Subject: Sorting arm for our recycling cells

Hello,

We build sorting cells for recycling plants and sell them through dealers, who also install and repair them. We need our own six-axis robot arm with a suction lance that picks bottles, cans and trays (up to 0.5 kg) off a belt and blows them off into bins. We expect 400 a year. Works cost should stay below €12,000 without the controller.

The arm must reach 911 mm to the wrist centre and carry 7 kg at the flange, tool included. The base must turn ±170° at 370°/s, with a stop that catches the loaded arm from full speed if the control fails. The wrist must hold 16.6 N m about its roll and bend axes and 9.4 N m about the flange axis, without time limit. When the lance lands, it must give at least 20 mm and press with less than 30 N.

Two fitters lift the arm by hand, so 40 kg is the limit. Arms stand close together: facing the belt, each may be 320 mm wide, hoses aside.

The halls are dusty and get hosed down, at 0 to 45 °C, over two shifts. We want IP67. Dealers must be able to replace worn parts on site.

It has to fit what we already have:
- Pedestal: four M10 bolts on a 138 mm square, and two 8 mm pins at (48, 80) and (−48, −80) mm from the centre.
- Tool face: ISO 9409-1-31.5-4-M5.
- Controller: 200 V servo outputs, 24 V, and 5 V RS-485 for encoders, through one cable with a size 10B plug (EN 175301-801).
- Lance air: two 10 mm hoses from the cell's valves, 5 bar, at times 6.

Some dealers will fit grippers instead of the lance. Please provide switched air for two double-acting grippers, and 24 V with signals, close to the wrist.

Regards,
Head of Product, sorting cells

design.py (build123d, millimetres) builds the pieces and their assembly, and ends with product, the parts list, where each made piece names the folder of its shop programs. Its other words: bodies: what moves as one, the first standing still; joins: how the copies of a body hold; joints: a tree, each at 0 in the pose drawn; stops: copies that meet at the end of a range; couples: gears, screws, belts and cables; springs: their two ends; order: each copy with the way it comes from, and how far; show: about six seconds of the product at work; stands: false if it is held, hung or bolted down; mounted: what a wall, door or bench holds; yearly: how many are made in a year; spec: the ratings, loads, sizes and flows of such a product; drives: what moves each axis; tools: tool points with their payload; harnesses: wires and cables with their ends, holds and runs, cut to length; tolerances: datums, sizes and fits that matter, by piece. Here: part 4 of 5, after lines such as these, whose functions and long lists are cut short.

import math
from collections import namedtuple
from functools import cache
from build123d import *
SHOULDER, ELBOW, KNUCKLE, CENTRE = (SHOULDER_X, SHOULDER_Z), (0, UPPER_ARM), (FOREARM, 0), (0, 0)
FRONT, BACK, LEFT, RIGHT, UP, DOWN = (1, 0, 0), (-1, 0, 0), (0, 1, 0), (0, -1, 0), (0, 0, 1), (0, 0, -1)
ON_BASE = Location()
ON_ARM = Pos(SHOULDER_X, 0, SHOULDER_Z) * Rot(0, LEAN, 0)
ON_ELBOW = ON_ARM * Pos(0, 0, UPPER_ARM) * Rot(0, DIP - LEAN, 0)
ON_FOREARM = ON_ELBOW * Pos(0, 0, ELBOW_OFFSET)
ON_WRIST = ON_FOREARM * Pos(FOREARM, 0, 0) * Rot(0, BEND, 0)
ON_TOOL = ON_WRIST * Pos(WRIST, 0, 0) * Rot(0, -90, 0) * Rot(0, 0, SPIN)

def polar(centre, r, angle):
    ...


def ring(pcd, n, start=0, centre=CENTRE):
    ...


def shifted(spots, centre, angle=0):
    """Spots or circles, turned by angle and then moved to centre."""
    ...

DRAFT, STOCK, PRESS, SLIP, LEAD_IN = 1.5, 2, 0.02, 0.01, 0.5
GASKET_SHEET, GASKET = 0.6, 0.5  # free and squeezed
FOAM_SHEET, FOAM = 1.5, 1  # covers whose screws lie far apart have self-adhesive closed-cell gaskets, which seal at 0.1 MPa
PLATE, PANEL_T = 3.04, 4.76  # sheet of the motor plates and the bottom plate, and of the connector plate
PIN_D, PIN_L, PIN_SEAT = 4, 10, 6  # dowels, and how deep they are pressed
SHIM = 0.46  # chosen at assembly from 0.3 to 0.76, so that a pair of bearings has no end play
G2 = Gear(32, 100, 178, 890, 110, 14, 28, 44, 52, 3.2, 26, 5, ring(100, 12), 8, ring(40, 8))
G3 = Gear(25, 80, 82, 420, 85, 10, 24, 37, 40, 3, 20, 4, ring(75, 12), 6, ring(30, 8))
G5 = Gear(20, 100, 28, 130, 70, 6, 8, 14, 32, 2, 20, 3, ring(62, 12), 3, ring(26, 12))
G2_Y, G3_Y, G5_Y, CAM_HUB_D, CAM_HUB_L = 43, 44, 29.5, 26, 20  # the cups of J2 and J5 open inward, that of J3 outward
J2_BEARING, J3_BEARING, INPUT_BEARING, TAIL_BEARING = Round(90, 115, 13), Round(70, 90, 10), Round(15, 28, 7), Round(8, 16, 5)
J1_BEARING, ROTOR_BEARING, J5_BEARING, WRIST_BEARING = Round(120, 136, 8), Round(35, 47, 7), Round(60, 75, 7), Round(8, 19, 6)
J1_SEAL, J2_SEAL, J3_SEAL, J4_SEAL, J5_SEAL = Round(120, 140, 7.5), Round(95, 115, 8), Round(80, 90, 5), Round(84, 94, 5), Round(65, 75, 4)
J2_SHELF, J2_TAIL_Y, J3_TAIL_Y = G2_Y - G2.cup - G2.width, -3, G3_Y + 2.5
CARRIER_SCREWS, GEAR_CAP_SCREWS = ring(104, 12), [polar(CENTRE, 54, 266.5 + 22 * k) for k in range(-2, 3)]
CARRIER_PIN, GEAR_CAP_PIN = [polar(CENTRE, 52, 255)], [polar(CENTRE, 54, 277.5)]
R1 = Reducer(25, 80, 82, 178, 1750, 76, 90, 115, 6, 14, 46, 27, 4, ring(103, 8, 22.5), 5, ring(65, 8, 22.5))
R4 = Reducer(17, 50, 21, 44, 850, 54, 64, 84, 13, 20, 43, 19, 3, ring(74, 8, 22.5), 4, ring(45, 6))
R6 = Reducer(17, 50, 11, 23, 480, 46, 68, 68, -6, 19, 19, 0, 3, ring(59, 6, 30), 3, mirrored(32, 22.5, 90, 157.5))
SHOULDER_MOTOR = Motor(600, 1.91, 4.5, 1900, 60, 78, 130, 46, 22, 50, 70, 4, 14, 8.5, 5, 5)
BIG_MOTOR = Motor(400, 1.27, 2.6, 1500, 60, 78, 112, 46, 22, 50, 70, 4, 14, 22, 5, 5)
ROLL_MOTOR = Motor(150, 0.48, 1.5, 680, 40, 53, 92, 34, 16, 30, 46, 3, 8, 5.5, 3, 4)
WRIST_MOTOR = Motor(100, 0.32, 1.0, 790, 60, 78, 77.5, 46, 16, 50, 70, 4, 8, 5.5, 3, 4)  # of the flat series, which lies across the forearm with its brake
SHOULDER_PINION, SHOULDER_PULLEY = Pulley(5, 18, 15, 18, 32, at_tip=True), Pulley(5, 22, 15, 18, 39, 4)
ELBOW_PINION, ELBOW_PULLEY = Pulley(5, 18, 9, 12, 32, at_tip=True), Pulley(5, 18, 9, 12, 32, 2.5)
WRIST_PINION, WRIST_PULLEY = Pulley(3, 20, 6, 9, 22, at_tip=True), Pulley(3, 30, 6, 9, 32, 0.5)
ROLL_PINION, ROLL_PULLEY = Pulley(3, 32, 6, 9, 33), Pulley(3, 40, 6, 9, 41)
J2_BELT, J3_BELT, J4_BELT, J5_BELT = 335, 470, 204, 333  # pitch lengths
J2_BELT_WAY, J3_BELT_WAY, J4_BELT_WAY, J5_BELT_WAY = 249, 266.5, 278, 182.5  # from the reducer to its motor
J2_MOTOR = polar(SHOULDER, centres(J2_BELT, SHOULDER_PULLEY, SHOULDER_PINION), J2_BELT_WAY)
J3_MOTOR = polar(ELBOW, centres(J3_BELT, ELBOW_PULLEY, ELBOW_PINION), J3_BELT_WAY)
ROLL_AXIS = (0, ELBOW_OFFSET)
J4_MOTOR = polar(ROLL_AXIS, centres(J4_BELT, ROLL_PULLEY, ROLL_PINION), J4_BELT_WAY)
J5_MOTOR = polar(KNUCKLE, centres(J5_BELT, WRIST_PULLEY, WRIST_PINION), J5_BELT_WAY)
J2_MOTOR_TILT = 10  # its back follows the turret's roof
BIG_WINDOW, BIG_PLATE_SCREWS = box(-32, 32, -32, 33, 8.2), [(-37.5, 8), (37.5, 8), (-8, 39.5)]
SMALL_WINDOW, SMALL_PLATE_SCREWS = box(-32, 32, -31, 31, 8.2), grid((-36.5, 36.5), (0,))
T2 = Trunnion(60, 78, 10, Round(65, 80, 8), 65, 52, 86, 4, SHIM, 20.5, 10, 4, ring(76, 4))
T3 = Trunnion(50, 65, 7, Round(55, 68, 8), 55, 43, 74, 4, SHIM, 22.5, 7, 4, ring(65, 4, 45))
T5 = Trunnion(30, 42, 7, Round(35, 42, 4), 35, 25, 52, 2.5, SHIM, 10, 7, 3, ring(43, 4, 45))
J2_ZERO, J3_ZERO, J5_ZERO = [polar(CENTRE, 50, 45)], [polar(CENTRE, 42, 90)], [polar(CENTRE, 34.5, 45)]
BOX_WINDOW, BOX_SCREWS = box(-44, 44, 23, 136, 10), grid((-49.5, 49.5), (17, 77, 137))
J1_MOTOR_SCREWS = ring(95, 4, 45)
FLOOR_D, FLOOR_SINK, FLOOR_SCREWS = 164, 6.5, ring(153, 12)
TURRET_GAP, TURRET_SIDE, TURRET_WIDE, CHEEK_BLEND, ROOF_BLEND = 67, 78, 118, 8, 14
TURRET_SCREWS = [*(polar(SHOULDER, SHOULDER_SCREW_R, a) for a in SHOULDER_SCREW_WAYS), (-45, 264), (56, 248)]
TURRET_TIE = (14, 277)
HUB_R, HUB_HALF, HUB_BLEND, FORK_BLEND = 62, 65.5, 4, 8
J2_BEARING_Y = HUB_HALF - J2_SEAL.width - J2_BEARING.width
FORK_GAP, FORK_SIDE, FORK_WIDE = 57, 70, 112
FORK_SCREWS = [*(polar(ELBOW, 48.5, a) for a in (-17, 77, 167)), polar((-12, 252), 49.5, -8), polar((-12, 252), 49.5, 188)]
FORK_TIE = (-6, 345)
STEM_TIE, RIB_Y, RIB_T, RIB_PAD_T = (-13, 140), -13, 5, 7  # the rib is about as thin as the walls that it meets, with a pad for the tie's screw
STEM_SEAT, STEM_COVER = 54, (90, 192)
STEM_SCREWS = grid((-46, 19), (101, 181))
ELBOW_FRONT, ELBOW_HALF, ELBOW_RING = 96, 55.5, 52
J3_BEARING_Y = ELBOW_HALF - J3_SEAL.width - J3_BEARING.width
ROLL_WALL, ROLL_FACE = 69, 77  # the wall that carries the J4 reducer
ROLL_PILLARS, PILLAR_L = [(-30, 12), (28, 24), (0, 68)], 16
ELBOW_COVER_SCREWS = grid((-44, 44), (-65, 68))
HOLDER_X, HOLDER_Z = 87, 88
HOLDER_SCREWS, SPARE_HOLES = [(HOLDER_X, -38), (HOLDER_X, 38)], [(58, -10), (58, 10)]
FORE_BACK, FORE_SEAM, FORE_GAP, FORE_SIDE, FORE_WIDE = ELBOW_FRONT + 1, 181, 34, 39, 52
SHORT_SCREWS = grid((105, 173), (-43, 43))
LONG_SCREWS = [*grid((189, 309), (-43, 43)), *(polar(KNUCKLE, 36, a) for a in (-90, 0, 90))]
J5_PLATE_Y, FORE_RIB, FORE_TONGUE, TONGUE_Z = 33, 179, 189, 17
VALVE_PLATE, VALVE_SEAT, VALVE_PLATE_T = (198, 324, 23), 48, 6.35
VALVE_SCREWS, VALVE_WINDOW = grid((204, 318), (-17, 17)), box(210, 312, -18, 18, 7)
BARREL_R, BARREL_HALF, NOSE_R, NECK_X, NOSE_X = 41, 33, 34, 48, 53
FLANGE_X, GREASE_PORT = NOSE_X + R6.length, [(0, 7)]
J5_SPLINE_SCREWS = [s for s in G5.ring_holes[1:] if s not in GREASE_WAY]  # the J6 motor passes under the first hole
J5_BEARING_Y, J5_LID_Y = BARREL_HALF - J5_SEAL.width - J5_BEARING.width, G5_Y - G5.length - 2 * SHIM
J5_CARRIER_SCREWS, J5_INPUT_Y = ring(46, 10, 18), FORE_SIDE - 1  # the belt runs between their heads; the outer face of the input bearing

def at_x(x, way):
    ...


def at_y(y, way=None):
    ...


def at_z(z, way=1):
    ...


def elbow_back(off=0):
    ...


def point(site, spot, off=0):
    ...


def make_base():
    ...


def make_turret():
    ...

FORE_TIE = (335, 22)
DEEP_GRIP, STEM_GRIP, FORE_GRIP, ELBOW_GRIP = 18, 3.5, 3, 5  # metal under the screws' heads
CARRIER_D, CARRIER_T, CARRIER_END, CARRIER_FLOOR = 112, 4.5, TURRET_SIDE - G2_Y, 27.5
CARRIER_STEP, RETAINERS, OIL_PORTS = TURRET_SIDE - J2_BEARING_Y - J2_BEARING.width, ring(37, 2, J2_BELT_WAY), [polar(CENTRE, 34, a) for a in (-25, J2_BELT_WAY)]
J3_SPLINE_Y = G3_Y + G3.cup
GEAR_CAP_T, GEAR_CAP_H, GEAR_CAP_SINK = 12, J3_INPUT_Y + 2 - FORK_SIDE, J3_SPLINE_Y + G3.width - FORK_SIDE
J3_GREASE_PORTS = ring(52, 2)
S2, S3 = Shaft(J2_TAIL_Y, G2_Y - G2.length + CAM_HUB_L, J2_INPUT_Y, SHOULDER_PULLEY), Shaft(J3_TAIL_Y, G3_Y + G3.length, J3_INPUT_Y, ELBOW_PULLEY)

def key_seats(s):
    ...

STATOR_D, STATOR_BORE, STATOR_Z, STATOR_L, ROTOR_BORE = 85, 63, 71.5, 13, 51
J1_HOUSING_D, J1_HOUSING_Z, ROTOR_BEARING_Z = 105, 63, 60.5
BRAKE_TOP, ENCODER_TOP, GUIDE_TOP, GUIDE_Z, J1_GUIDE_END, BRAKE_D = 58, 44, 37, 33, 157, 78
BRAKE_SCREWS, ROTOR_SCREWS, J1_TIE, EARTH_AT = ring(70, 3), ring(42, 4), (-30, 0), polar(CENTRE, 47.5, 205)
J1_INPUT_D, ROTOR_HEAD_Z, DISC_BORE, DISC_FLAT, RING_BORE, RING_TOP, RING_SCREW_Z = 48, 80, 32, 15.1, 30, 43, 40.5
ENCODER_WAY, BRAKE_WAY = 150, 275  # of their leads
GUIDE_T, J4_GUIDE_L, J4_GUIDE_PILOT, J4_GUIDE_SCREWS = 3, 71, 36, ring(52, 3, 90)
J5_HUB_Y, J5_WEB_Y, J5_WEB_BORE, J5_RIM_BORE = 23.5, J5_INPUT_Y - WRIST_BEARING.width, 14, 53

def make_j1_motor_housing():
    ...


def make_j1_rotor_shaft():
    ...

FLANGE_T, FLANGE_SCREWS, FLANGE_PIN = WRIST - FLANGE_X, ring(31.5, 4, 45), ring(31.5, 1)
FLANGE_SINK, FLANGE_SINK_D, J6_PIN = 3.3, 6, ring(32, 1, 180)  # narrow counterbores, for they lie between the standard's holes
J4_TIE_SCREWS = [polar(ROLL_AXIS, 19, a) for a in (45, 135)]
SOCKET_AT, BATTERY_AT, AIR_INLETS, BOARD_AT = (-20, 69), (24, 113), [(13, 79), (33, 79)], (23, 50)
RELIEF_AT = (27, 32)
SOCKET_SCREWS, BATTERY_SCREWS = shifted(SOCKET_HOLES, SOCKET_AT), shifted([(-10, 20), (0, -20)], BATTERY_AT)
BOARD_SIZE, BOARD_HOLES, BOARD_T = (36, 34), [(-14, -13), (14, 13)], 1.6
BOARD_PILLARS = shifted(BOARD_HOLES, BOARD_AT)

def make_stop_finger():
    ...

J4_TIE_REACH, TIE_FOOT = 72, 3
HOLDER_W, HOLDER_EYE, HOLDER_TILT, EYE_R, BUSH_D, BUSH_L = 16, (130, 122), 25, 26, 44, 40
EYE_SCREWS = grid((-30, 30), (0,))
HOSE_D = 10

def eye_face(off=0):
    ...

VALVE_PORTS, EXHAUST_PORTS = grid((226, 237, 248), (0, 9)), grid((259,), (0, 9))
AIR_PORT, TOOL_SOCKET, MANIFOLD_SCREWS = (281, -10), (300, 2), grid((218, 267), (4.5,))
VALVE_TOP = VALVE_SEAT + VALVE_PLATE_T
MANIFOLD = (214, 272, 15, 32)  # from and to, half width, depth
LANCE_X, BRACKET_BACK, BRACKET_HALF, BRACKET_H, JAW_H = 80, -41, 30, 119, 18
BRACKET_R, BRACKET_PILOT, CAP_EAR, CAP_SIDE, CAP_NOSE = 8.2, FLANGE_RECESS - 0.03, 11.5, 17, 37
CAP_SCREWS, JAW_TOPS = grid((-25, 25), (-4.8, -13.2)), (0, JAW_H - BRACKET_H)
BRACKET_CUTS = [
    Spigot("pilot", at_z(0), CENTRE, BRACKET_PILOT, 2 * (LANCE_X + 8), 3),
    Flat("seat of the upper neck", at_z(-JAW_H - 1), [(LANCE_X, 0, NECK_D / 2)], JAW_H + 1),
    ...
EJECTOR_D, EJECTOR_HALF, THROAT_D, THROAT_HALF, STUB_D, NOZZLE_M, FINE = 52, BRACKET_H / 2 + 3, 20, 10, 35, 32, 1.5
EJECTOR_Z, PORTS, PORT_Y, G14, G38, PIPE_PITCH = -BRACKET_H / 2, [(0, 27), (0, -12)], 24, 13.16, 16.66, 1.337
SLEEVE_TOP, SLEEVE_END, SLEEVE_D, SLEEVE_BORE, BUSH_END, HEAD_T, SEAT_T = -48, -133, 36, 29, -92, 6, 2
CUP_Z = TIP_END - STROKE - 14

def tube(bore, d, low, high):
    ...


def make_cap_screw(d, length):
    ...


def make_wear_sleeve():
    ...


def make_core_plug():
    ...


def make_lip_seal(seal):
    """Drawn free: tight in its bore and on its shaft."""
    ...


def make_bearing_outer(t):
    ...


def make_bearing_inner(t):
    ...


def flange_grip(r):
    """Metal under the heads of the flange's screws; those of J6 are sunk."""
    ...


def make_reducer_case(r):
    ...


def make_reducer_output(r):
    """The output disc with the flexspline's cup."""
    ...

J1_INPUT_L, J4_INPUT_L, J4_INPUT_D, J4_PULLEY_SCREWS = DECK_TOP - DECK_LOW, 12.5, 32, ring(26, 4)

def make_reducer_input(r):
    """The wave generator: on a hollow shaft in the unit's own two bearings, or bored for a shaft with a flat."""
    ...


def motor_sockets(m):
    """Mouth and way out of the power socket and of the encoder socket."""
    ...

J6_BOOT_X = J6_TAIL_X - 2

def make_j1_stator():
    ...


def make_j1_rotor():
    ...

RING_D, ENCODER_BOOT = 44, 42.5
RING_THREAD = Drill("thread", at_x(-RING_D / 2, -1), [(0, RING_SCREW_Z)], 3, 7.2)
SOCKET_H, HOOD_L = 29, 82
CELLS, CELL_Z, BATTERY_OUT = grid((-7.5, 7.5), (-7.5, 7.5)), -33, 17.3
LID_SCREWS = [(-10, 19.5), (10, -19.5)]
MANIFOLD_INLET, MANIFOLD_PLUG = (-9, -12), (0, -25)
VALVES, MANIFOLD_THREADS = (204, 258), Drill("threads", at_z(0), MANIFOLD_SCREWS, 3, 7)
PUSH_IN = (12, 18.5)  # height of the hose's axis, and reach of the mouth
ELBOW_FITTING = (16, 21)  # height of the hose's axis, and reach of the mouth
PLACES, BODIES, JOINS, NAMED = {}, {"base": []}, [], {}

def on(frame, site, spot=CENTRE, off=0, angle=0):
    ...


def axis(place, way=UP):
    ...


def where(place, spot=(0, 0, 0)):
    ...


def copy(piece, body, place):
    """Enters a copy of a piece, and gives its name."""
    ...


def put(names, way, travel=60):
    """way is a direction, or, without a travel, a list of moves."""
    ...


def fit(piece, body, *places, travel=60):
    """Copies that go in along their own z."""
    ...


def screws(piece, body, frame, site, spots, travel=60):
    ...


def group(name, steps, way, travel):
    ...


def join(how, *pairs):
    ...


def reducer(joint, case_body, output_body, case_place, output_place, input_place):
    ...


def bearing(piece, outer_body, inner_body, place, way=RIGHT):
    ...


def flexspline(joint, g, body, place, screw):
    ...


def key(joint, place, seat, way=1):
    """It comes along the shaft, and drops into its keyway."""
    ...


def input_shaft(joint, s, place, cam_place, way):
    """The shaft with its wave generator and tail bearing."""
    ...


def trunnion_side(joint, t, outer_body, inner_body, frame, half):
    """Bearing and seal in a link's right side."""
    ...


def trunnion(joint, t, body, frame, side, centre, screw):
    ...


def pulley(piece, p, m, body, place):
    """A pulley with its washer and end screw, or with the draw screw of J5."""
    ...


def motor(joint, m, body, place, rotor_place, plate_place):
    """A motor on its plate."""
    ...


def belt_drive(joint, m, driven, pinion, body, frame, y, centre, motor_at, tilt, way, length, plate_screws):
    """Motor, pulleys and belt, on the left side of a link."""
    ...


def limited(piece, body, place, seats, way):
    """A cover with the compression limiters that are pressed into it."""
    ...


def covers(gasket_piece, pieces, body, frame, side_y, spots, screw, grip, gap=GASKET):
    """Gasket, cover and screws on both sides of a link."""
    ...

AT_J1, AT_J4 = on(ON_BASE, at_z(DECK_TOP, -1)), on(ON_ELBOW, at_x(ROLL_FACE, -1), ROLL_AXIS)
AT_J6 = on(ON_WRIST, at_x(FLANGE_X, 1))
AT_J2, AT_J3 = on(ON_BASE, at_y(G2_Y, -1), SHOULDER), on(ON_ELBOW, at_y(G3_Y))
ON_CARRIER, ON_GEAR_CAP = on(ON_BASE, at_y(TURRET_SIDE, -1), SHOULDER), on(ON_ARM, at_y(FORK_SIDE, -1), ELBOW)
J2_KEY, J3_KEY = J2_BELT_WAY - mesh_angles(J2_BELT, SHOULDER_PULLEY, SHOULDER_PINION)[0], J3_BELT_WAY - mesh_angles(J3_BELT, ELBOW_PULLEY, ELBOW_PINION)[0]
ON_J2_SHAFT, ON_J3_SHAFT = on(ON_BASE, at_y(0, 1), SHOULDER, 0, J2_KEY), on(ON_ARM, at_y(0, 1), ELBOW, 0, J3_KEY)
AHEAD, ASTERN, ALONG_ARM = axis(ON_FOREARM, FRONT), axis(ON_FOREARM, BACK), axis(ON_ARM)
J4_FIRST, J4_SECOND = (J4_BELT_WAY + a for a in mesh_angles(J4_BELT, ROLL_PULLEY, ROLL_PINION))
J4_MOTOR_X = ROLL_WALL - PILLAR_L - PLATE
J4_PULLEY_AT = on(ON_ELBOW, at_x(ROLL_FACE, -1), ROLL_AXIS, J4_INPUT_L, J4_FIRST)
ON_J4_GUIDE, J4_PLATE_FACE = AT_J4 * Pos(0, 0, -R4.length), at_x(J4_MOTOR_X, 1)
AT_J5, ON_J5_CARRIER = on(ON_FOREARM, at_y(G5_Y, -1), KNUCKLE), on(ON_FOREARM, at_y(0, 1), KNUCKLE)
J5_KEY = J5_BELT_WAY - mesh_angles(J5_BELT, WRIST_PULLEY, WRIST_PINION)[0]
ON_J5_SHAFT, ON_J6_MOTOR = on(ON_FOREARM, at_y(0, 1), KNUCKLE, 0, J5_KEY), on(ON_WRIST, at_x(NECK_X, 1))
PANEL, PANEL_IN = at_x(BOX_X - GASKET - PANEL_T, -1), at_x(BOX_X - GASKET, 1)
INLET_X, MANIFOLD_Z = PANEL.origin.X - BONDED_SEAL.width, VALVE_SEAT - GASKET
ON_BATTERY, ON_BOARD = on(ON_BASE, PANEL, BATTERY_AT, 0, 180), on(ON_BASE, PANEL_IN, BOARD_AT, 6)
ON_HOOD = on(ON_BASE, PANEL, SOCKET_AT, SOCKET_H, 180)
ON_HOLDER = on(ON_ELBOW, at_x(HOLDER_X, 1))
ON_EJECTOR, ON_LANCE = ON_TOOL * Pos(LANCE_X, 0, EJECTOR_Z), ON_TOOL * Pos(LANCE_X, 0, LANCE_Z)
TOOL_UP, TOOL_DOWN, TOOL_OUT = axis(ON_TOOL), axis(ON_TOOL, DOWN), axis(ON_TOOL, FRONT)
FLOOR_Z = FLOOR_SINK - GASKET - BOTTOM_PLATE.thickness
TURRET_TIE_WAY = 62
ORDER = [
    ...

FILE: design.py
    *group("J1 motor", [put(copy("J1 rotor shaft", "J1 rotor", ON_BASE), UP),
                        put([copy("J1 rotor", "J1 rotor", ON_BASE), copy("J1 stator", "base", ON_BASE)], DOWN),
                        put(copy("J1 motor housing", "base", ON_BASE), UP)], DOWN, 120),
    screws("Screw M3x25", "J1 rotor", ON_BASE, at_z(ROTOR_HEAD_Z, -1), ROTOR_SCREWS, 120),
    *group("J1 end plate", [put(copy("J1 end plate", "base", ON_BASE), UP), bearing("Rotor", "base", "J1 rotor", Pos(0, 0, ROTOR_BEARING_Z), UP)], DOWN, 80),
    screws("Screw M4x50", "base", ON_BASE, at_z(BRAKE_TOP, -1), J1_MOTOR_SCREWS, 120),
    put([copy("J1 brake", "base", ON_BASE), copy("J1 brake disc", "J1 rotor", ON_BASE)], DOWN, 80),
    put([copy("J1 encoder", "base", ON_BASE), copy("J1 encoder ring", "J1 rotor", ON_BASE)], DOWN, 80),
    screws("Set screw M3x6", "J1 rotor", ON_BASE, at_x(SLIP - RING_BORE / 2 - 6, -1), RING_THREAD.spots, 110),
    put(copy("J1 cable guide", "base", ON_BASE), DOWN, 170),
    screws("Screw M3x30", "base", ON_BASE, at_z(GUIDE_Z, -1), BRAKE_SCREWS, 80),
    screws("Small tie mount", "base", ON_BASE, at_z(GUIDE_Z, -1), [J1_TIE], 80),
    screws("Button screw M3x5", "base", ON_BASE, at_z(GUIDE_Z - 1.5, -1), [J1_TIE], 80),
    screws("Earth screw M4x5", "base", ON_BASE, at_z(BRAKE_TOP - 0.8, -1), [EARTH_AT], 80),
    # J2
    screws("Small dowel", "turret", ON_CARRIER, at_z(PIN_SEAT, -1), CARRIER_PIN),
    *group("upper arm", [
        put(copy("Upper arm", "upper arm", ON_ARM), UP),
        fit("J2 output disc", "upper arm", on(ON_ARM, at_y(J2_SHELF)), travel=100),
        put(copy("J2 circular spline", "upper arm", on(ON_ARM, at_y(G2_Y, -1))), LEFT, 90),
        screws("Screw M5x22", "upper arm", ON_ARM, at_y(J2_SHELF + G2.width), G2.ring_holes, 90),
        bearing("J2 gear", "upper arm", "turret", on(ON_ARM, at_y(J2_BEARING_Y)), LEFT),
        fit("J2 seal", "upper arm", on(ON_ARM, at_y(HUB_HALF - J2_SEAL.width))),
        screws("Small dowel", "upper arm", ON_GEAR_CAP, at_z(PIN_SEAT, -1), GEAR_CAP_PIN),
        *trunnion_side("J2", T2, "upper arm", "turret", ON_ARM, HUB_HALF)], ALONG_ARM, 160),
    *group("J2 gear", [
        put(copy("J2 gear carrier", "turret", ON_CARRIER), UP),
        fit("Input seal", "turret", on(ON_CARRIER, at_z(9, -1))),
        bearing("Input", "turret", "J2 input", ON_J2_SHAFT * Pos(0, 0, S2.bearing - INPUT_BEARING.width), LEFT),
        screws("Large washer M4", "turret", ON_CARRIER, at_z(-CARRIER_T, -1), RETAINERS),
        screws("Button screw M4x8", "turret", ON_CARRIER, at_z(-CARRIER_T - 1, -1), RETAINERS),
        screws("Filler plug", "turret", ON_CARRIER, at_z(CARRIER_FLOOR, -1), OIL_PORTS),
        *flexspline("J2", G2, "turret", AT_J2, "Screw M8x20"),
        *input_shaft("J2", S2, ON_J2_SHAFT, AT_J2 * Rot(0, 0, J2_KEY), RIGHT)], LEFT, 110),
    screws("Screw M4x10", "turret", ON_CARRIER, at_z(-CARRIER_T, -1), CARRIER_SCREWS),
    key("J2", ON_J2_SHAFT, key_seats(S2)[1]),
    *trunnion("J2", T2, "turret", ON_BASE, TURRET_SIDE, SHOULDER, "Button screw M4x10"),
    screws("Port plug", "turret", ON_BASE, at_y(-TURRET_SIDE), shifted(J2_ZERO, SHOULDER)),
    *belt_drive("J2", SHOULDER_MOTOR, SHOULDER_PULLEY, SHOULDER_PINION, "turret", ON_BASE, TURRET_SIDE, SHOULDER, J2_MOTOR, J2_MOTOR_TILT, J2_BELT_WAY, J2_BELT,
                BIG_PLATE_SCREWS),
    fit("Tie mount", "turret", on(ON_BASE, at_y(-TURRET_SIDE), TURRET_TIE, 0, TURRET_TIE_WAY)),
    screws("Button screw M4x8", "turret", ON_BASE, at_y(-TURRET_SIDE - 1.5), [TURRET_TIE]),
    # J4, then J3
    *group("elbow", [
        put(copy("Elbow housing", "elbow", ON_ELBOW), UP),
        bearing("J3 gear", "elbow", "upper arm", on(ON_ELBOW, at_y(J3_BEARING_Y)), LEFT),
        fit("J3 seal", "elbow", on(ON_ELBOW, at_y(ELBOW_HALF - J3_SEAL.width))),
        fit("J4 seal", "elbow", on(ON_ELBOW, at_x(ELBOW_FRONT - 5, 1), ROLL_AXIS)),
        *trunnion_side("J3", T3, "elbow", "upper arm", ON_ELBOW, ELBOW_HALF),
        *group("forearm", [put(copy("Forearm", "forearm", ON_FOREARM), UP),
                           *group("J4 reducer", [put(reducer("J4", "forearm", "elbow", AT_J4, AT_J4, J4_PULLEY_AT * Pos(0, 0, -J4_INPUT_L)), UP),
                                                 put(copy("J4 cable guide", "forearm", ON_J4_GUIDE), AHEAD, 90),
                                                 screws("Screw M3x8", "forearm", ON_J4_GUIDE, at_z(-GUIDE_T, -1), J4_GUIDE_SCREWS)], ASTERN, 60),
                           screws("Screw M3x12", "forearm", AT_J4, at_z(-R4.flange_from), R4.flange_holes)], AHEAD, 60),
        screws("Screw M4x14", "elbow", AT_J4, at_z(ROLL_FACE - ROLL_WALL), R4.out_holes, 180),
        fit("J4 pulley", "J4 input", J4_PULLEY_AT, travel=170),
        screws("Screw M3x10", "J4 input", J4_PULLEY_AT, at_z(ROLL_PULLEY.width - 3.5), J4_PULLEY_SCREWS, 170),
        screws("Pillar M4", "elbow", ON_ELBOW, at_x(ROLL_WALL, -1), ROLL_PILLARS, 180)], ALONG_ARM, 160),
    put(copy("J3 gear sleeve", "upper arm", on(ON_ARM, at_y(J3_SPLINE_Y, -1), ELBOW)), LEFT),
    *flexspline("J3", G3, "elbow", AT_J3, "Screw M6x14"),
    fit("J3 circular spline", "upper arm", on(ON_ARM, at_y(G3_Y), ELBOW)),
    *group("J3 gear", [
        put(copy("J3 gear cap", "upper arm", ON_GEAR_CAP), UP),
        bearing("Input", "upper arm", "J3 input", ON_J3_SHAFT * Pos(0, 0, S3.bearing - INPUT_BEARING.width)),
        *input_shaft("J3", S3, ON_J3_SHAFT, ON_J3_SHAFT * Pos(0, 0, G3_Y), RIGHT)], LEFT, 70),
    screws("Screw M4x20", "upper arm", ON_GEAR_CAP, at_z(-GEAR_CAP_T, -1), G3.ring_holes),
    screws("Screw M5x20", "upper arm", ON_GEAR_CAP, at_z(-GEAR_CAP_T, -1), GEAR_CAP_SCREWS),
    screws("Port plug", "upper arm", ON_GEAR_CAP, at_z(-GEAR_CAP_T, -1), J3_GREASE_PORTS),
    key("J3", ON_J3_SHAFT, key_seats(S3)[1]),
    *trunnion("J3", T3, "upper arm", ON_ARM, FORK_SIDE, ELBOW, "Button screw M4x10"),
    screws("Port plug", "upper arm", ON_ARM, at_y(-FORK_SIDE), shifted(J3_ZERO, ELBOW)),
    *belt_drive("J3", BIG_MOTOR, ELBOW_PULLEY, ELBOW_PINION, "upper arm", ON_ARM, FORK_SIDE, ELBOW, J3_MOTOR, 0, J3_BELT_WAY, J3_BELT, BIG_PLATE_SCREWS),
    fit("Tie mount", "upper arm", on(ON_ARM, at_y(-FORK_SIDE), FORK_TIE, 0, 90)),
    screws("Button screw M4x8", "upper arm", ON_ARM, at_y(-FORK_SIDE - 1.5), [FORK_TIE]),
    fit("Tie mount", "upper arm", on(ON_ARM, at_y(RIB_Y), STEM_TIE, 0, 90), travel=80),
    screws("Button screw M4x8", "upper arm", ON_ARM, at_y(RIB_Y - 1.5), [STEM_TIE], 80),
    put(copy("J4 belt", "elbow", on(ON_ELBOW, J4_PLATE_FACE, ROLL_AXIS, ROLL_MOTOR.shoulder, J4_BELT_WAY)), ASTERN, 170),
    *group("J4 motor", [*motor("J4", ROLL_MOTOR, "elbow", on(ON_ELBOW, J4_PLATE_FACE, J4_MOTOR, 0, -90), on(ON_ELBOW, J4_PLATE_FACE, J4_MOTOR, 0, J4_SECOND),
                               on(ON_ELBOW, J4_PLATE_FACE)),
                        *pulley("J4 motor pulley", ROLL_PINION, ROLL_MOTOR, "J4 rotor", on(ON_ELBOW, J4_PLATE_FACE, J4_MOTOR, ROLL_MOTOR.shoulder, J4_SECOND))],
           ASTERN, 170),
    screws("Washer M4", "elbow", ON_ELBOW, at_x(J4_MOTOR_X, -1), ROLL_PILLARS, 160),
    screws("Screw M4x10", "elbow", ON_ELBOW, at_x(J4_MOTOR_X - 0.8, -1), ROLL_PILLARS, 160),
    put(copy("J4 tie bracket", "elbow", on(ON_ELBOW, J4_PLATE_FACE, ROLL_AXIS)), ASTERN, 160),
    screws("Screw M3x6", "elbow", ON_ELBOW, at_x(J4_MOTOR_X - TIE_FOOT, -1), J4_TIE_SCREWS, 160),
    # J6, then J5
    *group("wrist", [
        put(copy("Wrist body", "wrist", ON_WRIST), UP),
        *trunnion_side("J5", T5, "wrist", "forearm", ON_WRIST, BARREL_HALF),
        *(put(copy(piece, "wrist", on(ON_WRIST, at_y(J5_LID_Y + k * SHIM, -1))), LEFT) for k, piece in enumerate(("J5 grease lid", "J5 lid spacer"), 1)),
        put(copy("J5 circular spline", "wrist", on(ON_WRIST, at_y(G5_Y, -1))), LEFT),
        screws("Screw M3x10", "wrist", ON_WRIST, at_y(G5_Y - G5.cup - G5.ring_m), J5_SPLINE_SCREWS),
        bearing("J5 gear", "wrist", "forearm", on(ON_WRIST, at_y(J5_BEARING_Y)), LEFT),
        *group("J5 gear", [put(copy("J5 gear carrier", "forearm", ON_J5_CARRIER), UP),
                           *flexspline("J5", G5, "forearm", AT_J5, "Screw M3x8"),
                           bearing("Tail", "forearm", "J5 input", ON_J5_SHAFT * Pos(0, 0, J5_HUB_Y)),
                           put(copy("J5 wave generator", "J5 input", AT_J5 * Rot(0, 0, J5_KEY)), RIGHT)], LEFT, 60),
        fit("J5 seal", "wrist", on(ON_WRIST, at_y(BARREL_HALF - J5_SEAL.width))),
        screws("Filler plug", "wrist", ON_WRIST, at_z(BARREL_R - 1), GREASE_PORT),
        put([copy("J6 motor", "wrist", ON_J6_MOTOR), copy("J6 rotor", "J6 rotor", ON_J6_MOTOR)], TOOL_DOWN, 90),
        fit("J6 motor plate", "wrist", ON_J6_MOTOR),
        put(reducer("J6", "wrist", "flange", AT_J6, ON_TOOL * Pos(0, 0, FLANGE_T) * Rot(180, 0, 0), AT_J6), TOOL_DOWN),
        screws("Screw M3x25", "wrist", ON_WRIST, at_x(NOSE_X + flange_grip(R6), 1), R6.flange_holes),
        *group("tool flange", [put(copy("Tool flange", "flange", ON_TOOL), UP), screws("Small dowel", "flange", ON_TOOL, at_z(FLANGE_T - PIN_SEAT), J6_PIN)],
               TOOL_DOWN, 60),
        screws("Screw M3x10", "flange", ON_TOOL, at_z(FLANGE_SINK, -1), R6.out_holes)], AHEAD, 110),
    *trunnion("J5", T5, "forearm", ON_FOREARM, FORE_SIDE, KNUCKLE, "Sunk screw M3x8"),
    put(copy("J5 input shaft", "J5 input", ON_J5_SHAFT), LEFT),
    bearing("J5 input", "forearm", "J5 input", ON_J5_SHAFT * Pos(0, 0, J5_WEB_Y), LEFT),
    screws("Screw M3x8", "forearm", ON_J5_CARRIER, at_z(J5_INPUT_Y), J5_CARRIER_SCREWS),
    *belt_drive("J5", WRIST_MOTOR, WRIST_PULLEY, WRIST_PINION, "forearm", ON_FOREARM, J5_PLATE_Y, KNUCKLE, J5_MOTOR, 0, J5_BELT_WAY, J5_BELT, SMALL_PLATE_SCREWS),
    fit("Small tie mount", "forearm", on(ON_FOREARM, at_y(-FORE_SIDE), FORE_TIE)),
    screws("Button screw M3x6", "forearm", ON_FOREARM, at_y(-FORE_SIDE - 1.5), [FORE_TIE]),
    # connector plate
    put(copy("Connector gasket", "base", on(ON_BASE, PANEL_IN)), BACK),
    *group("connector plate", [
        fit("Connector plate", "base", on(ON_BASE, PANEL_IN, off=-PANEL_T)),
        screws("Bonded seal", "base", ON_BASE, PANEL, AIR_INLETS),
        screws("Air inlet", "base", ON_BASE, at_x(INLET_X, -1), AIR_INLETS),
        screws("Air inlet nut", "base", ON_BASE, PANEL_IN, AIR_INLETS),
        screws("Relief valve", "base", ON_BASE, PANEL, [RELIEF_AT]),
        screws("Socket", "base", ON_BASE, PANEL, [SOCKET_AT]),
        screws("Screw M4x8", "base", ON_BASE, at_x(PANEL.origin.X - 4, -1), SOCKET_SCREWS),
        fit("Battery box", "base", ON_BATTERY),
        screws("Button screw M3x6", "base", ON_BASE, at_x(PANEL.origin.X - 3, -1), BATTERY_SCREWS),
        screws("Pillar M3", "base", ON_BASE, PANEL_IN, BOARD_PILLARS),
        fit("Encoder board", "base", ON_BOARD),
        screws("Button screw M3x6", "base", ON_BOARD, at_z(BOARD_T), BOARD_HOLES)], BACK, 70),
    screws("Button screw M4x10", "base", ON_BASE, PANEL, BOX_SCREWS),
    put([copy("Cell", "base", ON_BATTERY * Pos(*s, CELL_Z)) if s[0] == s[1] else copy("Cell", "base", ON_BATTERY * Pos(*s, BATTERY_OUT) * Rot(180, 0, 0))
         for s in CELLS], BACK, 70),
    fit("Battery lid", "base", ON_BATTERY * Pos(0, 0, BATTERY_OUT)),
    screws("Button screw M3x8", "base", ON_BATTERY, at_z(BATTERY_OUT + 3), LID_SCREWS),
    # valves and tool socket
    fit("Valve gasket", "forearm", ON_FOREARM * Pos(0, 0, VALVE_SEAT - GASKET)),
    *group("valves", [
        fit("Valve plate", "forearm", ON_FOREARM * Pos(0, 0, VALVE_SEAT)),
        screws("Tool socket", "forearm", ON_FOREARM, at_z(VALVE_TOP), [TOOL_SOCKET]),
        screws("Tool socket nut", "forearm", ON_FOREARM, at_z(VALVE_SEAT, -1), [TOOL_SOCKET]),
        screws("Socket cap", "forearm", ON_FOREARM, at_z(VALVE_TOP), [TOOL_SOCKET]),
        fit("Push-in fitting", "forearm", on(ON_FOREARM, at_z(VALVE_SEAT, -1), AIR_PORT, 0, 90)),
        put(copy("Manifold gasket", "forearm", ON_FOREARM * Pos(0, 0, MANIFOLD_Z)), axis(ON_FOREARM, DOWN)),
        put(copy("Valve manifold", "forearm", ON_FOREARM * Pos(0, 0, MANIFOLD_Z)), axis(ON_FOREARM, DOWN)),
        screws("Button screw M3x12", "forearm", ON_FOREARM, at_z(VALVE_TOP), MANIFOLD_SCREWS),
        screws("Exhaust silencer", "forearm", ON_FOREARM, at_z(VALVE_TOP), EXHAUST_PORTS),
        screws("Port plug", "forearm", ON_FOREARM, at_z(VALVE_TOP), [*VALVE_PORTS, AIR_PORT])], [axis(ON_FOREARM, move) for move in ((0, 0, 10.5), (8, 0, 0), (0, 0, 55))], None),
    screws("Button screw M3x12", "forearm", ON_FOREARM, at_z(VALVE_TOP), VALVE_SCREWS),
    # covers
    put(copy("Bottom gasket", "base", Pos(0, 0, FLOOR_SINK - GASKET)), DOWN),
    put(copy("Bottom plate", "base", Pos(0, 0, FLOOR_Z)), DOWN),
    screws("Button screw M4x10", "base", ON_BASE, at_z(FLOOR_Z, -1), FLOOR_SCREWS),
    *covers("Turret gasket", ("Turret cover left", "Turret cover right"), "turret", ON_BASE, TURRET_SIDE, TURRET_SCREWS, "Cover screw M4x25", DEEP_GRIP, FOAM),
    *covers("Stem gasket", ("Stem cover left", "Stem cover right"), "upper arm", ON_ARM, STEM_SEAT, STEM_SCREWS, "Cover screw M4x10", STEM_GRIP),
    *covers("Fork gasket", ("Fork cover left", "Fork cover right"), "upper arm", ON_ARM, FORK_SIDE, FORK_SCREWS, "Cover screw M4x25", DEEP_GRIP, FOAM),
    fit("Elbow gasket", "elbow", on(ON_ELBOW, elbow_back())),
    *limited("Elbow cover", "elbow", on(ON_ELBOW, elbow_back(FOAM)), [on(ON_ELBOW, elbow_back(), s) for s in ELBOW_COVER_SCREWS], axis(on(ON_ELBOW, elbow_back()))),
    screws("Cover screw M4x12", "elbow", ON_ELBOW, elbow_back(FOAM + ELBOW_GRIP), ELBOW_COVER_SCREWS),
    *covers("Short gasket", ("Short cover",) * 2, "forearm", ON_FOREARM, FORE_SIDE, SHORT_SCREWS, "Cover screw M3x8", FORE_GRIP),
    *covers("Long gasket", ("Long cover",) * 2, "forearm", ON_FOREARM, FORE_SIDE, LONG_SCREWS, "Cover screw M3x8", FORE_GRIP),
    # tool and hose holder
    *group("bracket", [put(copy("Tool bracket", "flange", ON_TOOL), UP), screws("Dowel", "flange", ON_TOOL, at_z(-7), FLANGE_PIN)], TOOL_DOWN, 40),
    screws("Screw M5x25", "flange", ON_TOOL, at_z(-JAW_H, -1), FLANGE_SCREWS, 140),
    *group("lance", [
        put(copy("Ejector body", "flange", ON_EJECTOR), UP),
        put(copy("Blow nozzle", "flange", ON_EJECTOR * Pos(0, 0, EJECTOR_HALF) * Rot(180, 0, 0)), TOOL_UP, 80),
        put(copy("Suction nozzle", "flange", ON_EJECTOR * Pos(0, 0, -EJECTOR_HALF)), TOOL_DOWN, 80),
        screws("Hose elbow", "flange", ON_EJECTOR, at_y(PORT_Y), PORTS),
        *group("sleeve", [
            put(copy("Lance sleeve", "cup", ON_LANCE), UP),
            put(copy("Slide bush", "cup", ON_LANCE), TOOL_DOWN, 100),
            put(copy("Lance tube", "flange", ON_LANCE), TOOL_DOWN, 160),
            *group("adapter", [put(copy("Cup adapter", "cup", ON_LANCE), UP), fit("Tip bush", "cup", ON_LANCE)], TOOL_DOWN, 60),
            put([copy("Cup fitting", "cup", ON_LANCE * Pos(0, 0, CUP_Z)), copy("Bellows cup", "cup", ON_LANCE * Pos(0, 0, CUP_Z))], TOOL_DOWN),
            fit("Lance spring", "flange", ON_LANCE * Pos(0, 0, SLEEVE_TOP), travel=80),
            fit("Spring cup", "flange", ON_LANCE),
            fit("Spring seat", "flange", ON_LANCE)], TOOL_DOWN, 40)], TOOL_OUT, 60),
    put([copy("Clamp cap", "flange", ON_TOOL * Pos(LANCE_X, 0, top)) for top in JAW_TOPS], TOOL_OUT),
    screws("Screw M4x20", "flange", ON_TOOL, at_x(LANCE_X + CAP_EAR, 1), BRACKET_CUTS[-1].spots),
    put(copy("Hose holder", "elbow", ON_HOLDER), axis(ON_ELBOW)),
    screws("Screw M5x16", "elbow", ON_ELBOW, at_z(HOLDER_Z + 8), HOLDER_SCREWS),
    put(copy("Hose bush", "elbow", ON_HOLDER * Pos(*HOLDER_EYE)), axis(on(ON_HOLDER, eye_face()))),
    put(copy("Holder cap", "elbow", ON_HOLDER * Location(HOLDER_EYE, HOLDER_TILT)), axis(on(ON_HOLDER, eye_face()))),
    screws("Screw M4x14", "elbow", ON_HOLDER, eye_face(7), EYE_SCREWS),
    fit("Controller plug", "base", ON_HOOD),
]

for seat, pressed in {"Base": ("J1 seal-1", "J1 bearing outer ring-1"), "J1 end plate": ("Rotor bearing outer ring-1",),
                      "Turret": ("J1 wear sleeve-1", "Small dowel-1", "Core plug-1"),
                      "Upper arm": ("J2 seal-1", "J2 trunnion seal-1", "J2 bearing outer ring-1", "J2 gear bearing outer ring-1", "Small dowel-2"),
                      "Elbow housing": ("J3 seal-1", "J3 trunnion seal-1", "J4 seal-1", "J3 bearing outer ring-1", "J3 gear bearing outer ring-1"),
                      "Wrist body": ("J5 seal-1", "J5 trunnion seal-1", "J5 bearing outer ring-1", "J5 gear bearing outer ring-1"),
                      "J2 gear carrier": ("Input seal-1", "Input bearing outer ring-1"), "J3 gear cap": ("Input bearing outer ring-2",),
                      "J2 input shaft": ("Input bearing inner ring-1", "Tail bearing inner ring-1"),
                      "J3 input shaft": ("Input bearing inner ring-2", "Tail bearing inner ring-2"),
                      "Forearm": ("J5 input bearing outer ring-1",), "Tool flange": ("Small dowel-3",),
                      "Tool bracket": ("Dowel-1",), "Lance sleeve": ("Slide bush-1",), "Cup adapter": ("Tip bush-1",), "Tool socket": ("Socket cap-1",)}.items():
    join("press", *((piece, seat + "-1") for piece in pressed))
# Retaining compound; a square drives the J2 disc, and a flat the J6 wave generator.
join("glue", ("J2 output disc-1", "Upper arm-1"), ("J6 wave generator-1", "J6 rotor-1"), ("J1 stator-1", "J1 motor housing-1"), ("J1 rotor-1", "J1 rotor shaft-1"))
join("clamp", ("Ejector body-1", "Clamp cap-1"), ("Ejector body-1", "Clamp cap-2"), ("Hose bush-1", "Holder cap-1"))

# ================================================================ wiring
# Supply rails; all but the last come from the controller through the base's socket:
#   motors    200 V three-phase, one amplifier each: J2 4.5 A on AWG20, J1 3 A and J3 2.6 A on AWG22 (7 A peak), J4 1.5 A on AWG24, J5 and J6 1 A (3 A peak) on AWG26
#   earth     the leading contact of the socket's frame, 1.5 mm2 to the base; an AWG20 core to each motor bonds its link, with 0.06 ohm to the wrist
#   brakes    24 V, one output each, 0.4 A or 0.25 A on AWG26; they lie in the motor's plug, pins 5 and 6, but J1's brake has its own plug
#   valves    24 V, six outputs of 15 mA to the manifold's plug
#   tool      24 V 0.7 A, six inputs, two outputs and the hand-broken loop at the tool socket
#   encoders  5 V 0.45 A on AWG22, and one RS-485 bus on a screened pair: socket, encoder board, then one branch to J1 and one from J2 on to J6.
#             A sense pair lets the controller hold 5 V at the board; J6 gets 4.8 V when the arm is warm.
#             The board biases the pair, the J6 encoder terminates it, and a drain wire takes the screens through every plug to the controller's earth
#   backup    6 V 0.1 mA from four cells, through the board's diode and resistor, beside the encoders' supply
# The stop buttons and their two-channel chain are in the controller: they open the amplifiers' contactors and drop the brake outputs.
# In the hollow axes the fine PTFE wires lie loose and greased, and untwisted at mid travel. Beyond J4 they go on in a free loop to their tie.
# Only single wires cross J5, in a loop inside the wrist; there the data pair is twisted with its drain wire.
# Loops in the base let the connector plate come 80 mm off with everything plugged.
ENCODER_NETS = ["+5V", "GND", "A", "B", "SCREEN", "BACKUP"]
SOCKET_WAYS = 36 + 36 + 1  # power module, signal module and the frame's earth
TOOL_NETS = ["TOOL24V", "TOOL0V", *(f"RI{k}" for k in range(1, 7)), "RO7", "RO8", "HBK1", "HBK2"]
SOCKET_BACK = PANEL.origin.X + 6
J1_MOTOR_PLUG = ("Micro-Fit 2x2", "base", ON_BASE, (-66, 2, 48), DOWN)
J1_BRAKE_PLUG = ("Micro-Fit 2x1", "base", ON_BASE, (-8, -48, 20), (-0.96, 0.28, 0))
J6_PLUG = ("Micro-Fit 2x3", "forearm", ON_FOREARM, (244, -FORE_SIDE - 4.5, 7), BACK)
J6_ENCODER_PLUG = ("Micro-Fit 2x4", "forearm", ON_FOREARM, (250, -FORE_SIDE - 4.5, 23), BACK)


def end(on_copy, by, frame, at, out, row=None, **more):
    return {"on": on_copy, "by": by, "at": where(frame, at), "out": axis(frame, out), **({"row": axis(frame, row)} if row else {}), **more}


def on_board(ref):
    return {"board": "Encoder board-1", "ref": ref}

def inline(mate, by, body, frame, at, out, way=1):
    """One half of a plug pair that hangs in the wires."""
    return {"mates": mate, "by": by, "body": body, "at": where(frame, at), "out": axis(frame, Vector(out) * way), "row": axis(frame, LEFT if out == DOWN else UP),
            "fitted_in_place": mate == "Arm.m1" or mate.startswith("J6")}


def tie(on_copy, frame, at, along):
    return {**({"tie": on_copy} if on_copy else {}), "at": where(frame, at), "along": axis(frame, along)}


def via(frame, *spots):
    return [where(frame, s) for s in spots]


def motor_ends(k, m):
    power, encoder = ((NAMED[f"J{k} place"], *socket) for socket in motor_sockets(m))
    row = FRONT if m.watts > ROLL_MOTOR.watts else LEFT
    return {f"m{k}": end(NAMED[f"J{k}"][0], "Micro-Fit 2x3", *power, row, fitted_in_place=True),
            f"e{k}": end(NAMED[f"J{k}"][0], "JST PHD 12", *encoder, row, fitted_in_place=True)}


def motor_wires(k, amps):
    gauge, first, brake = 20 if amps > 3 else 22 if amps > 2 else 24 if amps > 1 else 26, 6 * (k - 1), ("b1.1", "b1.2") if k == 1 else (f"m{k}.5", f"m{k}.6")
    return [*([f"{net}{k}", f"io.{first + n}", f"m{k}.{n}", f"AWG{20 if net == 'PE' else gauge} {colour} PTFE flex", amps * (net != "PE")]
              for n, (net, colour) in enumerate(zip(("U", "V", "W", "PE"), ("red", "white", "black", "green-yellow")), 1)),
            *([f"BRAKE{k}{pole}", f"io.{first + n}", to, f"AWG26 {colour} PTFE flex", 0.4 if amps > 2 else 0.25]
              for n, pole, to, colour in zip((5, 6), "PN", brake, ("yellow", "blue")))]


def encoder_wires(start, first, to, amps, gauge=22, pins=(0, 1, 5)):
    """Supply and backup, or all six ways, as single wires."""
    colours = ("red", "black", "white", "green", "grey", "brown")
    return [[ENCODER_NETS[n], f"{start}.{first + n}", f"{to}.{1 + n}", f"AWG{gauge if n < 2 else 26} {colours[n]} PTFE flex", amps if n < 2 else 0.01] for n in pins]


def encoder_cable(start, first, to, mm2=0.08, d=3.5):
    return {"kind": f"3x{mm2} screened PTFE torsion cable, data pair twisted, one core the screen's drain", "d": d, "from": start, "to": to,
            "cores": [[ENCODER_NETS[n], str(first + n), str(1 + n), colour, 0.01] for n, colour in enumerate(("white", "green", "grey"), 2)]}


def hose(start, to, d, colour):
    return {"kind": f"{colour} PU hose", "d": d, "from": start, "to": to}


ENCODER_CHAIN = [("bus", 1, "e2", 0.35), ("e2", 7, "e3", 0.28), ("e3", 7, "e4", 0.21), ("e4", 7, "e5", 0.14), ("e5", 7, "e6", 0.07)]
WIRED_AFTER = "Connector gasket-1"  # the base's window is still open
ARM_HARNESS = {
    "name": "Arm",
    "after": WIRED_AFTER,
    "ends": {
        "io": end("Connector plate-1", f"heavy-duty {SOCKET_WAYS}", ON_BASE, (SOCKET_BACK, *SOCKET_AT), FRONT, UP, drawn="Socket-1", amps=10, fitted_in_place=True),
        "earth": end("Earth screw M4x5-1", "ring M4", ON_BASE, (*EARTH_AT, BRAKE_TOP), BACK, DOWN),
        "link": on_board("J1"), "bus": on_board("J2"),
        **{f"air{k}": end(f"Air inlet-{k}", "fitting", ON_BASE, (INLET_X + 16, *s), FRONT) for k, s in enumerate(AIR_INLETS, 1)},
        "m1": inline("J1 motor.plug", *J1_MOTOR_PLUG), "b1": inline("J1 brake.plug", *J1_BRAKE_PLUG),
        "m6": inline("J6 motor.plug", *J6_PLUG), "e6": inline("J6 motor.encoder", *J6_ENCODER_PLUG),
        **motor_ends(2, SHOULDER_MOTOR), **motor_ends(3, BIG_MOTOR), **motor_ends(4, ROLL_MOTOR), **motor_ends(5, WRIST_MOTOR),
        "valves": end("Valve manifold-1", "JST GH 7", ON_FOREARM, (VALVES[0], MANIFOLD_PLUG[0], MANIFOLD_Z + MANIFOLD_PLUG[1]), BACK, LEFT, fitted_in_place=True),
        "supply": end("Valve manifold-1", "fitting", ON_FOREARM, (MANIFOLD[0], MANIFOLD_INLET[0], MANIFOLD_Z + MANIFOLD_INLET[1]), BACK),
        "port": end("Push-in fitting-1", "fitting", PLACES["Push-in fitting"][0], (PUSH_IN[1], 0, PUSH_IN[0]), FRONT),
        "tool": end("Tool socket-1", "solder", ON_FOREARM, (*TOOL_SOCKET, VALVE_TOP - 12), DOWN, FRONT,
                    pins={str(k): where(ON_FOREARM, (*s, VALVE_TOP - 12)) for k, s in enumerate(ring(10, 12, 0, TOOL_SOCKET), 1)}),
    },
    "holds": {
        "root": tie(None, ON_BASE, (-54, -12, 22), (0.4, 0.92, 0)),
        "base": tie("Small tie mount-1", ON_BASE, (*J1_TIE, 23), FRONT),
        "turret": tie("Tie mount-1", ON_BASE, (TURRET_TIE[0], -TURRET_SIDE - 12, TURRET_TIE[1]), point(at_y(0, 1), polar(CENTRE, 1, TURRET_TIE_WAY))),
        "stem": tie("Tie mount-3", ON_ARM, (STEM_TIE[0], RIB_Y - 12, STEM_TIE[1]), UP),
        "fork": tie("Tie mount-2", ON_ARM, (FORK_TIE[0], -FORK_SIDE - 12, FORK_TIE[1]), UP),
        "elbow": tie("J4 tie bracket-1", ON_FOREARM, (J4_MOTOR_X - J4_TIE_REACH, 0, 0), FRONT),
        "forearm": tie("Forearm-1", ON_FOREARM, (FORE_TONGUE, 18, TONGUE_Z), BACK),
        "fan": tie(None, ON_FOREARM, (190, -24, 12), FRONT),
    },
    "runs": [
        ["io", 160, [-86, -28, 68], [-60, -42, 62], [-38, -54, 50], [-36, -50, 32], [-50, -32, 24], "root", 29, "base"],
        ["io", 145, [-82, -22, 74], [-64, -6, 84], [-78, 12, 66], "link"],
        ["io", 150, [-88, -26, 82], [-70, -36, 92], [-64, -24, 84], [-82, -14, 58], [-70, -18, 50], "earth"],
        ["air1", 170, [-74, 24, 78], [-46, 46, 66], [-34, 50, 42], [-52, 28, 24], [-48, 6, 22], "base"],
        ["air2", 175, [-72, 40, 80], [-42, 56, 70], [-28, 58, 42], [-46, 34, 20], [-46, 8, 18], "base"],
        ["root", 45, [-64, -8, 24], "m1"],
        ["root", 62, [-44, -14, 13], [-38, -32, 14], "b1"],
        ["bus", 170, [-78, 18, 52], [-54, 40, 54], [-46, 56, 38], [-62, 40, 28], [-62, 14, 24], "base"],
        ["base", 338, [-9, 0, 27], [2, 0, 44], [1, 0, 70], [0, 0, 152], [-4, -18, 176], [-10, -48, 188], [-12, -72, 208], [-6, -88, 240], "turret"],
        ["turret", 130, [24, -94, 292], [34, -94, 280], [22, -92, 246], [9, -80, 229], "m2"],
        {"via": ["turret", 245, [22, -96, 305], [2, -94, 312], [-16, -100, 275], [2, -100, 230], [10, -80, 211], "e2"], "cover": "ties"},
        ["turret", 265, [30, -97, 306], [46, -84, 325], *via(ON_ARM, (0, -55, 0), (-2, -30, 12), (-8, -25, 60)), "stem"],
        {"via": ["stem", 235, *via(ON_ARM, (-22, -32, 185), (-30, -46, 218), (-30, -66, 244), (-20, -84, 285)), "fork"], "cover": "ties"},
        ["stem", 160, *via(ON_ARM, (0, -36, 195), (6, -52, 228), (2, -68, 252)), "m3"],
        {"via": ["stem", 235, *via(ON_ARM, (2, -34, 190), (10, -50, 224), (8, -82, 226), (-8, -84, 240)), "e3"], "cover": "ties"},
        ["fork", 308, *via(ON_ARM, (-3, -93, 402), (0, -80, 434), (0, -52, 440)), *via(ON_ELBOW, (-14, -30, 5), (-44, -24, 18), (-46, -6, 33)), "elbow"],
        ["elbow", 75, *via(ON_ELBOW, (2, 8, 40), (4, 18, 32)), "m4"],
        ["elbow", 170, *via(ON_ELBOW, (8, 0, 40), (24, 4, 60), (4, 10, 80), (-18, 12, 62), (-19, 10, 36)), "e4"],
        ["elbow", 380, *via(ON_FOREARM, (12, 3, 2), (50, 0, 0), (85, 0, 0), (121, 0, 0), (152, -4, -12), (182, -4, -32), (215, 6, -38), (240, 18, -12), (218, 22, 15)),
         "forearm", 118, *via(ON_FOREARM, (160, 19, 17), (143, -3, 18), (162, -25, 14)), "fan"],
        ["fan", 75, *via(ON_FOREARM, (225, -12, 0)), "m5"],
        ["fan", 74, *via(ON_FOREARM, (225, -21, 2)), "e5"],
        ["forearm", 70, *via(ON_FOREARM, (166, 14, 24), (168, 0, 26)), "valves"],
        ["forearm", 110, *via(ON_FOREARM, (166, 16, 24), (160, 0, 34), (180, -9, 36)), "supply"],
        ["forearm", 212, *via(ON_FOREARM, (158, 26, 10), (143, 30, 25), (166, 26, 39), (215, 23, 33), (265, 23, 35)), "port"],
        ["fan", 140, *via(ON_FOREARM, (230, -22, 26), (280, -22, 30), (298, -6, 29)), "tool"],
        ["fan", 54, *via(ON_FOREARM, (210, -34, 8)), "m6"],
        ["e5", 130, *via(ON_FOREARM, (224, -24, -16), (200, -30, 0), (214, -40, 22)), "e6"],
    ],
    "wires": [
        *(wire for k, amps in enumerate((3, SHOULDER_MOTOR.amps, BIG_MOTOR.amps, ROLL_MOTOR.amps, WRIST_MOTOR.amps, WRIST_MOTOR.amps), 1) for wire in motor_wires(k, amps)),
        *([net, f"io.{41 + n}", f"valves.{n}", f"AWG26 {'orange' if n < 7 else 'black'} PTFE flex", 0.05]
          for n, net in enumerate([*(f"RO{k}" for k in range(1, 7)), "VALVE0V"], 1)),
        *([net, f"io.{48 + n}", f"tool.{n}", f"AWG26 {('red', 'black', 'grey')[min(n, 3) - 1]} PTFE flex", 0.7 if n < 3 else 0.05] for n, net in enumerate(TOOL_NETS, 1)),
        ["PE", f"io.{SOCKET_WAYS}", "earth.1", "1.5 mm2 green-yellow"],
        *encoder_wires("io", 37, "link", 0.45, pins=(0, 1)),
        ["SENSE5V>+5V", "io.61", "link.7", "AWG26 orange PTFE flex", 0.01], ["SENSE0V>GND", "io.62", "link.8", "AWG26 blue PTFE flex", 0.01],
        *(wire for link in ENCODER_CHAIN for wire in encoder_wires(*link)),
    ],
    "cables": [encoder_cable("io", 37, "link", 0.14, 3.8), *(encoder_cable(*link[:3]) for link in ENCODER_CHAIN),
               hose("air1", "port", 4, "blue"), hose("air2", "supply", 4, "black")],
}


def lead(name, unit_end, run, plug, after=WIRED_AFTER, **conductors):
    """A unit's own lead with its plug."""
    return {"name": name, "after": after, "ends": {"unit": unit_end, "plug": plug}, "holds": {}, "runs": [["unit", *run, "plug"]], **conductors}


def straight_through(wires):
    return [[net, f"unit.{n}", f"plug.{n}", *rest] for n, (net, _, _, *rest) in enumerate(wires, 1)]


def air_hose(name, k, length, loop):
    """It comes from the sorting cell's valve, hangs in a spare loop behind the base, and slides through the bush on the elbow."""
    y = HOLDER_EYE[0] + (1.5 - k) * (HOSE_D + 0.5)
    spare = [[-230, y + 150, 50], [-330, y + 175, 75], [-400, y + 130, 85], [-380, y + 50, 80]]
    climb = [[-280, y + 5, 75], [-150, y, 110], [-40, y, 240], [62, y, 400], [180, y, 524], [240, y, 610], [285, y, 705], [330, y, 768], [366, y, 777], [399, y, 764],
             [430, y, 750]]
    return {"name": name, "ends": {"feed": {"by": "open", "at": [-140, y + 100, HOSE_D / 2], "out": [-0.7, 0.35, 0.62]},
                                   "lance": end(f"Hose elbow-{k}", "fitting", PLACES["Hose elbow"][k - 1], (ELBOW_FITTING[1], 0, ELBOW_FITTING[0]), FRONT)},
            "runs": [["feed", length, *spare, *climb, *loop, "lance"]], "cables": [hose("feed", "lance", HOSE_D, "yellow")]}


HARNESSES = [
    ARM_HARNESS,
    lead("Battery", end("Battery box-1", "lead", ON_BASE, (PANEL.origin.X + 32.5, BATTERY_AT[0], BATTERY_AT[1] - 15.8), DOWN, LEFT), [45, [-84, 23, 72]], on_board("J4"),
         "Encoder board-1", wires=[["CELLS", "unit.1", "plug.1", "AWG26 red", 0.01], ["GND", "unit.2", "plug.2", "AWG26 black", 0.01]]),
    lead("J1 encoder", end("J1 encoder-1", "lead", Rot(0, 0, ENCODER_WAY), (ENCODER_BOOT, 0, RING_SCREW_Z), FRONT, LEFT),
         [185, [-62, 36, 42], [-84, 40, 62], [-66, 32, 86], [-54, 22, 64], [-72, 20, 42]], on_board("J3"),
         wires=encoder_wires("unit", 1, "plug", 0.07, 26), cables=[encoder_cable("unit", 1, "plug")]),
    lead("J1 motor", end("J1 stator-1", "lead", ON_BASE, (-40.3, 0, STATOR_Z - 3), BACK, LEFT, pitch=1.2), [44, [-56, 0, 71], [-63, 2, 74]],
         inline("Arm.m1", *J1_MOTOR_PLUG, -1), wires=straight_through(motor_wires(1, 3)[:4])),
    lead("J1 brake", end("J1 brake-1", "lead", Rot(0, 0, BRAKE_WAY), (BRAKE_D / 2, 0, 51), FRONT, LEFT), [75, [12, -58, 46], [20, -56, 28]],
         inline("Arm.b1", *J1_BRAKE_PLUG, -1), wires=straight_through(motor_wires(1, 3)[4:])),
    {"name": "J6 motor", "after": WIRED_AFTER,
     "ends": {"unit": end("J6 motor-1", "lead", ON_WRIST, (J6_BOOT_X, 0, 0), BACK, UP,
                          pins={str(k): where(ON_WRIST, (J6_BOOT_X, *s)) for k, s in enumerate(ring(5, 12), 1)}),
              "plug": inline("Arm.m6", *J6_PLUG, -1), "encoder": inline("Arm.e6", *J6_ENCODER_PLUG, -1)},
     "holds": {"wrist": tie("Small tie mount-2", ON_FOREARM, (FORE_TIE[0], -FORE_SIDE - 6, FORE_TIE[1]), FRONT)},
     "runs": [["unit", 190, *via(ON_WRIST, (-28, -3, 6), (-22, -8, 20), (-8, -14, 16), (0, -24, 4)),
               *via(ON_FOREARM, (420, -35, -2), (408, -45, -10), (380, -44, -8), (355, -44, 16)), "wrist"],
              ["wrist", 88, *via(ON_FOREARM, (290, -44, 22)), "plug"], ["wrist", 78, *via(ON_FOREARM, (290, -44, 27)), "encoder"]],
     "wires": [*straight_through(motor_wires(6, WRIST_MOTOR.amps)), *encoder_wires("unit", 7, "encoder", 0.07, 26, range(6))]},
    air_hose("Blow-off hose", 1, 2270, [[472, 135, 742], [529, 138, 728], [577, 140, 700], [626, 140, 653], [716, 135, 576], [804, 122, 501], [850, 105, 444],
                                        [841, 88, 398], [793, 76, 381], [745, 68, 379]]),
    air_hose("Suction hose", 2, 2270, [[475, 126, 732], [529, 128, 708], [580, 130, 677], [628, 130, 645], [709, 124, 570], [794, 112, 492], [847, 98, 429],
                                       [842, 88, 383], [789, 76, 358], [747, 68, 346]]),
    {"name": "Controller cable",
     "ends": {"plug": end("Socket-1", f"heavy-duty {SOCKET_WAYS}", ON_HOOD, (0, 16, HOOD_L + 12), UP, drawn="Controller plug-1", amps=10),
              "cabinet": {"by": "open", "at": [-140, 80, 7], "out": [-0.72, -0.56, 0.41]}},
     "runs": [["plug", 280, [-274, -20, 76], [-292, -15, 48], [-272, -5, 26], [-228, 14, 26], [-180, 48, 22], "cabinet"]],
     "cables": [{"kind": "black hybrid robot connection cable, screened", "d": 13, "from": "plug", "to": "cabinet", "amps": SHOULDER_MOTOR.amps}]},
]


def copies(piece, shape):
    return [place * shape for place in PLACES[piece]]


if __name__ == "__main__":
    assembly = Compound(children=[
        *copies("Base", make_base()),  # Base
        *copies("J1 bearing outer ring", make_bearing_outer(J1_BEARING)),  # J1 bearing outer ring
        *copies("J1 bearing inner ring", make_bearing_inner(J1_BEARING)),  # J1 bearing inner ring
        *copies("J1 seal", make_lip_seal(J1_SEAL)),  # J1 seal
        *copies("Turret", make_turret()),  # Turret
        *copies("J1 wear sleeve", make_wear_sleeve()),  # J1 wear sleeve
        *copies("Core plug", make_core_plug()),  # Core plug
        *copies("Stop finger", make_stop_finger()),  # Stop finger
        *copies("Screw M8x22", make_cap_screw(8, 22)),  # Screw M8x22
        *copies("Small dowel", tube(0, PIN_D, 0, PIN_L)),  # Small dowel
        *copies("J1 reducer case", make_reducer_case(R1)),  # J1 reducer case
        *copies("J1 reducer output", make_reducer_output(R1)),  # J1 reducer output
        *copies("J1 wave generator", make_reducer_input(R1)),  # J1 wave generator
        *copies("Screw M4x16", make_cap_screw(4, 16)),  # Screw M4x16
        *copies("J1 motor housing", make_j1_motor_housing()),  # J1 motor housing
        *copies("Screw M5x20", make_cap_screw(5, 20)),  # Screw M5x20
        *copies("J1 rotor shaft", make_j1_rotor_shaft()),  # J1 rotor shaft
        *copies("J1 rotor", make_j1_rotor()),  # J1 rotor
        *copies("J1 stator", make_j1_stator()),  # J1 stator
